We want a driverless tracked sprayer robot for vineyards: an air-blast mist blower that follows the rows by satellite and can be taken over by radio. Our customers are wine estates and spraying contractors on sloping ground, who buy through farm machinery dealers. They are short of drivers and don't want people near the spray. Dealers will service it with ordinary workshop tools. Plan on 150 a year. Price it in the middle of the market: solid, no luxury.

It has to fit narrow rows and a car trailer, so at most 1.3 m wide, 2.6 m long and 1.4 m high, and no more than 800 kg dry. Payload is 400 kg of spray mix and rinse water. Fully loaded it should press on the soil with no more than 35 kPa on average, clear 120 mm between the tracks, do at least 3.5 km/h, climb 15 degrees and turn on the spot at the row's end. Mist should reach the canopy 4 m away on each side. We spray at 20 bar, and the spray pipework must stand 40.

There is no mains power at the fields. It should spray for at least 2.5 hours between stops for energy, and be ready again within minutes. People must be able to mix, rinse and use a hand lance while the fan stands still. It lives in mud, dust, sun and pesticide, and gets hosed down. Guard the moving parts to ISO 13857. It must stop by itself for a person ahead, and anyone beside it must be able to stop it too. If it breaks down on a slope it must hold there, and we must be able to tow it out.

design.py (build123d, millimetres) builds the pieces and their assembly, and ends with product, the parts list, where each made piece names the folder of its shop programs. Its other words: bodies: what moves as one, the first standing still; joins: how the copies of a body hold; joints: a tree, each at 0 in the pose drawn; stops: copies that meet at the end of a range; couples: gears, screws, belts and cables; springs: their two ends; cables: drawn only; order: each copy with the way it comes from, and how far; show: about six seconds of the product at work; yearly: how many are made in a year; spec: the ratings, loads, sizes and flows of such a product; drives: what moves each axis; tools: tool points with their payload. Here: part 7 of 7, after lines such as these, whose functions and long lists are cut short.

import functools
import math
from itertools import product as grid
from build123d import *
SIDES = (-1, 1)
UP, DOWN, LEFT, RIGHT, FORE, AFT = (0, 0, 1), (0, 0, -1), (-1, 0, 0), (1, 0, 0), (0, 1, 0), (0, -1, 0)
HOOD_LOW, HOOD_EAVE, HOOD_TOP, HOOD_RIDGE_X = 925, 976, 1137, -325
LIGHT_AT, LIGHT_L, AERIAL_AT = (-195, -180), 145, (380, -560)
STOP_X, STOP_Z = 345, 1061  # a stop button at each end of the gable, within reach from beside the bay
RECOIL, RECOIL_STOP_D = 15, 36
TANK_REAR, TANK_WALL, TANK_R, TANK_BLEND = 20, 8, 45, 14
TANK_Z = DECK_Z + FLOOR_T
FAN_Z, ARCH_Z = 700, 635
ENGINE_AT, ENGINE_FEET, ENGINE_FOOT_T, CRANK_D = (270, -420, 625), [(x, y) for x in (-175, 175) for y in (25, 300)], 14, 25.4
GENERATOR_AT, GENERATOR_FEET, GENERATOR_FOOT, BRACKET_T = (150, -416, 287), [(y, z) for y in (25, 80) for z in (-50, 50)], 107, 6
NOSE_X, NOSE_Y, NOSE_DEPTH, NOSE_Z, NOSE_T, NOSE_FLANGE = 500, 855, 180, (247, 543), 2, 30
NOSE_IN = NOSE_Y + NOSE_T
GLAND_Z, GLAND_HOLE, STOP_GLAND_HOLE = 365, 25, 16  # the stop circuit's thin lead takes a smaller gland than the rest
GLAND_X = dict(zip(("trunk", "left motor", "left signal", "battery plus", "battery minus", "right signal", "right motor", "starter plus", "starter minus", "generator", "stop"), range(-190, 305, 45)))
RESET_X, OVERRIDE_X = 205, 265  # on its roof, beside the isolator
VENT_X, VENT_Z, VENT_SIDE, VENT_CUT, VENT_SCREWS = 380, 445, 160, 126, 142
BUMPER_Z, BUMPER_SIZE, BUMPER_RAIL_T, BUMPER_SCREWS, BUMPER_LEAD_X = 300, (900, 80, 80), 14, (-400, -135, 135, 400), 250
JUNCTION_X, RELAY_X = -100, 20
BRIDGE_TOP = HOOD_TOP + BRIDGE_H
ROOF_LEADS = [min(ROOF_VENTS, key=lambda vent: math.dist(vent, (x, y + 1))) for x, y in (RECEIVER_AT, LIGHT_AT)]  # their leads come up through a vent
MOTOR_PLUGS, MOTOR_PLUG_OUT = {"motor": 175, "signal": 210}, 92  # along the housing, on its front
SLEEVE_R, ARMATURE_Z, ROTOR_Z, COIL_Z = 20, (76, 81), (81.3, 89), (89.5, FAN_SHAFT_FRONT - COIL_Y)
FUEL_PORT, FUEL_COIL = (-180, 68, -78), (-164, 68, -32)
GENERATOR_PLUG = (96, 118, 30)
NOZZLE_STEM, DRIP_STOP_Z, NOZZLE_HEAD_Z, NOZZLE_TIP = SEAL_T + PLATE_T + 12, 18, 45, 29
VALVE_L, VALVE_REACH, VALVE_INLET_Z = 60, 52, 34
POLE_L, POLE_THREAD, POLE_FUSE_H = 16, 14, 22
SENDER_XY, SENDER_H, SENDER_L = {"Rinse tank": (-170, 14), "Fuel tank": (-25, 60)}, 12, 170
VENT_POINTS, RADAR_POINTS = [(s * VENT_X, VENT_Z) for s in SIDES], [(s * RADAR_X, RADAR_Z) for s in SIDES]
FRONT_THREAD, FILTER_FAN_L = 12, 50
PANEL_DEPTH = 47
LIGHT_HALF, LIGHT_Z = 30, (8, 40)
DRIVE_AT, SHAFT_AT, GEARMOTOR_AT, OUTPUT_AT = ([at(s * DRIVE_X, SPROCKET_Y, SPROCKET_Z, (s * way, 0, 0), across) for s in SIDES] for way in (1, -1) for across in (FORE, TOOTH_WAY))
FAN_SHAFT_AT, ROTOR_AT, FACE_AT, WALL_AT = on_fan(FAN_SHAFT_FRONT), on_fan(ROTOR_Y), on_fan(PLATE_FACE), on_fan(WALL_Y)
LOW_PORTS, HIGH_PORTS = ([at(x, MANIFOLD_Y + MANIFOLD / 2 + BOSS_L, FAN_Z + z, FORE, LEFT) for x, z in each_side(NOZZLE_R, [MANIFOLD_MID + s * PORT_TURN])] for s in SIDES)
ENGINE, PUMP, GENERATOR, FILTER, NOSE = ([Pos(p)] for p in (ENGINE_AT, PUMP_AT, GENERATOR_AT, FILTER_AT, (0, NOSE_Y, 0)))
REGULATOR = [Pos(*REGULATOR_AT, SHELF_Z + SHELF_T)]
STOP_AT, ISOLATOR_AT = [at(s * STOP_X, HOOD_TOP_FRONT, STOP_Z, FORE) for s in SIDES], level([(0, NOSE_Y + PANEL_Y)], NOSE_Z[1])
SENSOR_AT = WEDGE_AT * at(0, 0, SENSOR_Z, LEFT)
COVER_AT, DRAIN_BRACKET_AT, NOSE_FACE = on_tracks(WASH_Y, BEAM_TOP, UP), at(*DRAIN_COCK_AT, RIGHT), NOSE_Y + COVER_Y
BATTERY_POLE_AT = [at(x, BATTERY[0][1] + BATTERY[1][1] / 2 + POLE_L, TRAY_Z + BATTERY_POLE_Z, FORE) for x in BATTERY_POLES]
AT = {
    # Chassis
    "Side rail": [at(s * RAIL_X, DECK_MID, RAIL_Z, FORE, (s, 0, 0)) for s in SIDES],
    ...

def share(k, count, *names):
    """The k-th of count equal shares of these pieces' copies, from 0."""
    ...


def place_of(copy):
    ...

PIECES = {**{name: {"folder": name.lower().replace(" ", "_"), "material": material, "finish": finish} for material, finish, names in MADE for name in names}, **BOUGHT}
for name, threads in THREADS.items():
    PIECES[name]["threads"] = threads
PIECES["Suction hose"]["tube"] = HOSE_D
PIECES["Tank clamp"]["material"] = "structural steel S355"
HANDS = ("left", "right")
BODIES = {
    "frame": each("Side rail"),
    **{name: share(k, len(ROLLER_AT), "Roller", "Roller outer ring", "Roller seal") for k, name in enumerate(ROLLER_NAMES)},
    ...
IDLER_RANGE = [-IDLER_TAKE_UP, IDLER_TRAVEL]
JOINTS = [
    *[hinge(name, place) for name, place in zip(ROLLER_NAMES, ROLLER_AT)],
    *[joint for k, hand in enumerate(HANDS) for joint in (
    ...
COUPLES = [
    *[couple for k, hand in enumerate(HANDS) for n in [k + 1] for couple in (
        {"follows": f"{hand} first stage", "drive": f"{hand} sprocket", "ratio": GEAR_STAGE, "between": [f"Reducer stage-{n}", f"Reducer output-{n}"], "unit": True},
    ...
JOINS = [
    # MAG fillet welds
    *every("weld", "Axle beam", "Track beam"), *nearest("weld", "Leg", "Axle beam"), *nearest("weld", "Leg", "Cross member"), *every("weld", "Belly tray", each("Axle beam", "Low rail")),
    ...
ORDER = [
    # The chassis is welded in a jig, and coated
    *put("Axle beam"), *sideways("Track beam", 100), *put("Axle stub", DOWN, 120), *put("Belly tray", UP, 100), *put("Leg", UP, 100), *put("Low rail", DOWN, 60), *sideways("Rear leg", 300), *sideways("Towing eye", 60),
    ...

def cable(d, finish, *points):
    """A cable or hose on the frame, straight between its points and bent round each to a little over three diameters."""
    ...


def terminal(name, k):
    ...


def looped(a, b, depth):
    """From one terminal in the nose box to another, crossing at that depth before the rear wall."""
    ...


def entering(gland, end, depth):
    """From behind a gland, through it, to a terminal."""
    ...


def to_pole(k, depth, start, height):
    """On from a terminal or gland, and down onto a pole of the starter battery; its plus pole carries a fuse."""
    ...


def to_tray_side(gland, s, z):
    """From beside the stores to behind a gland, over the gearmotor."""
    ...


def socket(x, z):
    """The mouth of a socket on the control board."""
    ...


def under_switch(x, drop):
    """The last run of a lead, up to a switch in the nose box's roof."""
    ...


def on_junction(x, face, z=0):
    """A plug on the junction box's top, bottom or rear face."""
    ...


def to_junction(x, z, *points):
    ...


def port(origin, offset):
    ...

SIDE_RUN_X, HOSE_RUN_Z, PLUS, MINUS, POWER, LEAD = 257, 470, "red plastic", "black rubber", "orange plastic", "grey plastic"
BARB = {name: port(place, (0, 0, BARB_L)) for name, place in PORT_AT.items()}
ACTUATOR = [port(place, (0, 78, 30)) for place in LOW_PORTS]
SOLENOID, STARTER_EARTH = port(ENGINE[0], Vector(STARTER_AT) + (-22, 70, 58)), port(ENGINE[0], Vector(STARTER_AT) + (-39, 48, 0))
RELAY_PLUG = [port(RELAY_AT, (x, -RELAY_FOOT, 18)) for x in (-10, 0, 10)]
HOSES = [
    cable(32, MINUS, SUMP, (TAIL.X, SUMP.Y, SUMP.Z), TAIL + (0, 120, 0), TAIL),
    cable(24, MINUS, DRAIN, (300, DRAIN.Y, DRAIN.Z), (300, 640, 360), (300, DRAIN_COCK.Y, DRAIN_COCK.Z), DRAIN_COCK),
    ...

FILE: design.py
# 48 V bus: battery (100 Ah; a 200 A fuse on its pole, then 150 A) and generator (4 kW, through the 70 A rectifier) > isolator > contactor > two 120 A motor controllers, on 25 mm2 cable.
# Each controller feeds its motor (3 x 10 mm2; 60 A rated, 115 A peak) and, by the signal lead, its brake (48 V 0.6 A), Hall sensors and encoder.
# The board stops the rectifier at 85% of charge, so that the battery takes the 1.4 kW of braking down 15 degrees for half an hour.
# 12 V rail: converter (30 A, from a 15 A fuse) and starter battery (30 A fuse, the isolator's second pole). From it, a 3 A fuse > safety relay, radio, radars, filter fan and the board's logic (2.5 A);
# a 10 A fuse > the safety relay's contacts > the board's outputs (8 A). The starter has its own 25 mm2 pair, with a 200 A fuse on the pole; the starter relay switches its solenoid (35 A) from that lead.
# The board switches both valves (0.5 A), the light (1 A), the throttle (1 A), the fuel solenoid (0.8 A), the starter relay's coil (0.15 A) and the fan's clutch (4 A), and reads pressure, canopy, oil and the levels
# of all three tanks, through the trunk and the junction box; the radio handset shows the levels. CAN links it with the controllers, the rectifier, the radio, the radars and the satellite receiver.
# Stop circuit: both buttons (by a lead of their own from the junction box), both radars' safety outputs, the bumper and the radio's stop contact > safety relay > contactor's coil and the board's outputs.
# Without them the brakes close, the engine stops for want of fuel, and valves, clutch and throttle fall shut. The relay stays open until the reset button is pressed; the board's logic stays alive.
# The radars span 1,300 mm from 280 mm ahead. At 2 m they slow the robot to 0.25 m/s, and at 0.7 m they open the relay: from 1.08 m/s it stands in 315 mm (0.2 s of delay, grip 0.6).
# The bumper is for what they miss in that last approach: from 0.25 m/s the robot stands in 30 mm, of the foam's 40 mm of overtravel.
# While the override key is held, for 10 s at most, the relay passes over bumper and radars, and the board allows only reverse at 0.25 m/s. Without power, the brake levers free the tracks for towing.
# Grey leads have several cores, the minus among them; the trunk's fan out to three sockets and are drawn to one, and the aerial's coaxial lead runs in it
LEFT_DRIVE, RIGHT_DRIVE, STOP_RUN_X, STOP_RUN_Z = "Left controller", "Right controller", 245, 385
WIRING = [
    *[cable(12, finish, pole, (pole.X, 450, pole.Z), (pole.X, 520, GLAND_Z), *entering(gland, end, depth)[1:]) for gland, finish, pole, end, depth in (
        ("battery plus", PLUS, port(BATTERY_POLE_AT[0], (0, 0, POLE_FUSE_H)), terminal("Fuse", 0), 85), ("battery minus", MINUS, BATTERY_POLE_AT[1].position, terminal(LEFT_DRIVE, 1), 108))],
    *[cable(d, finish, plug, plug + (0, 45, 0), *entering(f"{hand} {lead}", terminal(f"{hand.capitalize()} controller", k), depth))
      for hand, place in zip(HANDS, GEARMOTOR_AT) for lead, d, finish, k, depth in (("motor", 15, POWER, 2, 122), ("signal", 9, LEAD, 3, 95)) for plug in [port(place, (MOTOR_PLUG_OUT, 0, MOTOR_PLUGS[lead]))]],
    cable(14, POWER, *[port(GENERATOR[0], Vector(GENERATOR_PLUG) + p) for p in ((0, 0, 0), (0, 12, 0), (11, 40, 0))], *to_tray_side("generator", 1, GENERATOR_AT[2] + GENERATOR_PLUG[2]), *entering("generator", terminal("Rectifier", 0), 110)[1:]),
    *[cable(10, finish, end, (x, end.Y, end.Z), (x, end.Y, 463), (SIDE_RUN_X, end.Y, 463), (SIDE_RUN_X, end.Y, z), *to_tray_side(gland, 1, z),
            (GLAND_X[gland], NOSE_IN + depth, GLAND_Z), (-200, NOSE_IN + depth, GLAND_Z), *to_pole(k, depth, (-200, NOSE_IN, 0), 92)[2:])
      for k, (gland, finish, end, x, z, depth) in enumerate((("starter plus", PLUS, SOLENOID, 18, 347, 165), ("starter minus", MINUS, STARTER_EARTH, 16, 332, 170)))],
    cable(14, LEAD, on_junction(-50, DOWN), (JUNCTION_X - 50, -85, 680), (-SIDE_RUN_X, -85, 560), (-SIDE_RUN_X, -85, GLAND_Z), *to_tray_side("trunk", -1, GLAND_Z),
          (GLAND_X["trunk"], NOSE_IN + 80, GLAND_Z), (250, NOSE_IN + 80, 395), *looped(socket(0, 0), socket(4, 31), 80)[2:]),
    *[cable(d, finish, *looped(a, a, depth)[:2], *under_switch(x, drop)) for d, finish, a, depth, x, drop in (
        (10, PLUS, terminal("Fuse", 1), 90, -18, 70), (10, PLUS, terminal("Contactor", 0), 108, 18, 70), (6, PLUS, terminal("Fuse block", 1), 75, -6, 50), (6, PLUS, terminal("Converter", 0), 88, 6, 60),
        (4, LEAD, terminal("Safety relay", 9), 110, RESET_X, 50), (4, LEAD, terminal("Safety relay", 10), 120, OVERRIDE_X, 50))],
    cable(5, LEAD, on_junction(-38, DOWN), (JUNCTION_X - 38, -100, 670), (-STOP_RUN_X, -100, 555), (-STOP_RUN_X, -100, STOP_RUN_Z), (-STOP_RUN_X, NOSE_Y - 70, STOP_RUN_Z),
          (GLAND_X["generator"], NOSE_Y - 70, STOP_RUN_Z), *entering("stop", terminal("Safety relay", 1), 66)),
    *[cable(5, LEAD, *to_junction(x, 18, start, start - (0, 40, 0), *[(JUNCTION_X + x, -215, z) for z in (STOP_Z, on_junction(x, AFT, 18).Z)]))
      for x, place in zip((0, 22), STOP_AT) for start in [port(place, (0, 0, -PANEL_DEPTH))]],
    *[cable(d, finish, *looped(a, b, depth)) for d, finish, a, b, depth in (
        (10, PLUS, terminal("Contactor", 1), terminal(LEFT_DRIVE, 0), 110), (10, PLUS, terminal("Contactor", 1), terminal(RIGHT_DRIVE, 0), 120),
        (10, MINUS, terminal(LEFT_DRIVE, 1), terminal(RIGHT_DRIVE, 1), 98), (10, PLUS, terminal("Rectifier", 1), terminal("Fuse", 1), 92), (10, MINUS, terminal("Rectifier", 2), terminal(RIGHT_DRIVE, 1), 100),
        (8, PLUS, terminal("Contactor", 0), terminal("Fuse block", 3), 100), (4, PLUS, terminal("Fuse block", 2), terminal("Converter", 3), 56), (4, MINUS, terminal(LEFT_DRIVE, 1), terminal("Converter", 2), 80),
        (5, PLUS, terminal("Converter", 0), terminal("Fuse block", 4), 70), (4, PLUS, terminal("Converter", 0), terminal("Fuse block", 6), 78),
        (5, PLUS, terminal("Fuse block", 5), terminal("Safety relay", 6), 128), (4, PLUS, terminal("Fuse block", 7), terminal("Safety relay", 0), 116),
        (5, MINUS, terminal("Converter", 1), terminal("Safety relay", 5), 104), (6, LEAD, terminal("Safety relay", 4), socket(-45, 31), 96),
        (4, LEAD, terminal("Safety relay", 0), terminal("Radio", 2), 74), (4, LEAD, (VENT_X, NOSE_FACE - FILTER_FAN_L, VENT_Z), terminal("Safety relay", 0), 112),
        *[(5, LEAD, (x + u, NOSE_FACE, z), end, depth + 6 * (x < 0)) for x, z in RADAR_POINTS for u, end, depth in ((-2.6, socket(40, -33), 106), (2.6, terminal("Safety relay", 8), 148))],
        (4, LEAD, terminal("Safety relay", 0), socket(-59, 14), 122), (4, LEAD, terminal("Safety relay", 10), socket(8, -33), 70), (5, LEAD, (BUMPER_LEAD_X, NOSE_FACE, BUMPER_Z), terminal("Safety relay", 7), 100),
        (5, LEAD, terminal(LEFT_DRIVE, 4), terminal("Rectifier", 3), 90),
        (5, LEAD, socket(38, -33), terminal(RIGHT_DRIVE, 4), 84), (5, LEAD, terminal(RIGHT_DRIVE, 4), terminal(LEFT_DRIVE, 4), 82),
        (5, LEAD, socket(42, -33), terminal("Radio", 1), 60), (5, LEAD, terminal("Radio", 0), terminal("Safety relay", 3), 68), (5, LEAD, terminal("Safety relay", 2), terminal("Contactor", 2), 88),
        (5, LEAD, terminal("Safety relay", 3), socket(-8, -33), 76))],
    *[cable(6, finish, *to_pole(k, 62, start, 44 + POLE_FUSE_H * (k == 0))) for k, (finish, start) in enumerate(((PLUS, terminal("Fuse block", 0)), (MINUS, terminal("Converter", 1))))],
    *[cable(6, LEAD, start, start + (0, 0, 40), (x, y, HOOD_TOP - 70), (x, y, BRIDGE_TOP + rise)) for (x, y), rise in zip(ROOF_LEADS, (0, LIGHT_Z[0])) for start in [on_junction(30 - 7 * rise, UP)]],
    cable(5, MINUS, on_junction(52, UP), on_junction(52, UP) + (0, 0, 160), (JUNCTION_X + 52, AERIAL_AT[1], HOOD_TOP - 39), (*AERIAL_AT, HOOD_TOP - 39), (*AERIAL_AT, HOOD_TOP - 10)),
    cable(5, LEAD, BARB["level"], (BARB["level"].X, on_junction(0, DOWN).Y, BARB["level"].Z), on_junction(BARB["level"].X - JUNCTION_X, DOWN)),
    cable(5, LEAD, *to_junction(-50, 18, port(SENSOR_AT, (0, 0, -34)), port(SENSOR_AT, (0, 0, -200)))),
    cable(5, LEAD, *to_junction(-50, -15, port(REGULATOR[0], (21, -70, 52)), port(REGULATOR[0], (160, -70, 52)), port(REGULATOR[0], (160, -80, 204)))),
    cable(6, LEAD, *to_junction(-25, 18, ACTUATOR[0], (ACTUATOR[0].X, ACTUATOR[0].Y, 950), (JUNCTION_X - 25, -440, 950))),
    cable(6, LEAD, *to_junction(45, 18, ACTUATOR[1], (ACTUATOR[1].X, ACTUATOR[1].Y, 950), (JUNCTION_X + 45, -540, 950), (JUNCTION_X + 45, -440, 950))),
    cable(6, LEAD, *to_junction(45, -15, *[port(FAN_SHAFT_AT, (0, y, COIL_Z[0] + 10)) for y in (73, 240)], (0, -440, FAN_Z + 240))),
    cable(5, LEAD, *to_junction(0, -15, port(ENGINE[0], FUEL_COIL), port(ENGINE[0], Vector(FUEL_COIL) - (140, 0, 0)), (-40, -300, 860))),
    *[cable(5, LEAD, start, start + (0, 0, 130), (x, y, 650), (x, y, 820), *to_junction(u, -15)) for place, (x, y, u) in zip(AT["Level sender"], ((-112, -130, -12), (-70, -360, -32)))
      for start in [port(place, (0, 0, SENDER_H))]],
    cable(6, LEAD, *to_junction(20, -15, port(ENGINE[0], (-175, 80, 55)), (-10, ENGINE_AT[1] + 80, ENGINE_AT[2] + 55))),
    cable(5, LEAD, on_junction(50, DOWN), *[(p.X, p.Y, RELAY_PLUG[0].Z - 40) for p in (on_junction(50, DOWN), RELAY_PLUG[0])], RELAY_PLUG[0]),
    *[cable(5, PLUS, plug, plug - (0, 0, drop), end - (50, 0, 0), end) for plug, drop, end in zip(RELAY_PLUG[1:], (150, 90), (SOLENOID, SOLENOID - (0, 45, 0)))],
]

product = {
    "name": "Tracked air-blast vineyard sprayer robot",
    "yearly": 150,
    "pieces": PIECES,
    "bodies": BODIES,
    "joins": JOINS,
    "joints": JOINTS,
    "couples": COUPLES,
    "stops": [stop for k, hand in enumerate(HANDS) for n in [k + 1] for stop in (
        *[{"joint": f"{hand} screw", "at": -v, "between": [f"Idler bolt-{2 * k + 1}", f"Fork guide-{n}"]} for v in IDLER_RANGE],
        {"joint": f"{hand} fork", "at": 0, "between": [f"Fork yoke-{n}", f"Tension bolt-{n}"]}, {"joint": f"{hand} fork", "at": RECOIL, "between": [f"Recoil stop-{n}", f"Spring seat-{n}"]})],
    "springs": [{"copy": f"Recoil spring-{k + 1}", "from": [f"{hand} fork", list(AT["Recoil spring"][k].position)], "to": [f"{hand} screw", list(AT["Spring seat"][k].position)]} for k, hand in enumerate(HANDS)],
    # Track motors: 8.2 N m rated and 17 N m peak at 3,000 rpm, through 25:1 at 94%. Full, the robot needs 165 N m a side on 15 degrees, and 180 to turn on the spot
    "drives": [*[{"joint": f"{hand} sprocket", "by": [f"Motor stator-{k + 1}", f"Motor rotor-{k + 1}"], "rated": 190, "peak": 400, "speed": 720, "brake": True} for k, hand in enumerate(HANDS)],
               {"joint": "engine", "by": ["Engine block-1", "Crankshaft-1"], "rated": 40, "peak": 46, "speed": 21600}],
    "tools": [{"on": "Tank-1", "at": [0, TANK_REAR + 380, TANK_Z + 250], "payload_kg": 400}],  # 375 L of mix and 23 L of water
    "cables": HOSES + WIRING,
    "order": ORDER,
    "show": [{"move": {"engine": 720}, "seconds": 1.5}, {"move": {"engine": 2160, "left sprocket": 720, "right sprocket": 720}, "seconds": 3, "steady": True},
             {"move": {"engine": 2880, "left sprocket": 360, "right sprocket": 1080}, "seconds": 1.5}],
    "spec": {"grams": 670000, "volts": 48,
             "flows": [{"of": "water", "bar": 20, "bore": 1.2, "in": list(port(LOW_PORTS[k], (s * (VALVE_REACH - 3), 0, VALVE_INLET_Z))),
                        "out": list(port(place_of(share(k, 2, "Nozzle body")[-1]), (NOZZLE_TIP - 2, 0, NOZZLE_HEAD_Z)))} for k, s in enumerate(SIDES)],
             "loads": [{"on": "Tank floor-1", "newtons": 4000, "way": DOWN, "at": [0, TANK_REAR + 360, TANK_Z]}, {"in": "Manifold-1", "bar": 40}, {"joint": "left sprocket", "newton_metres": 400}]},
}
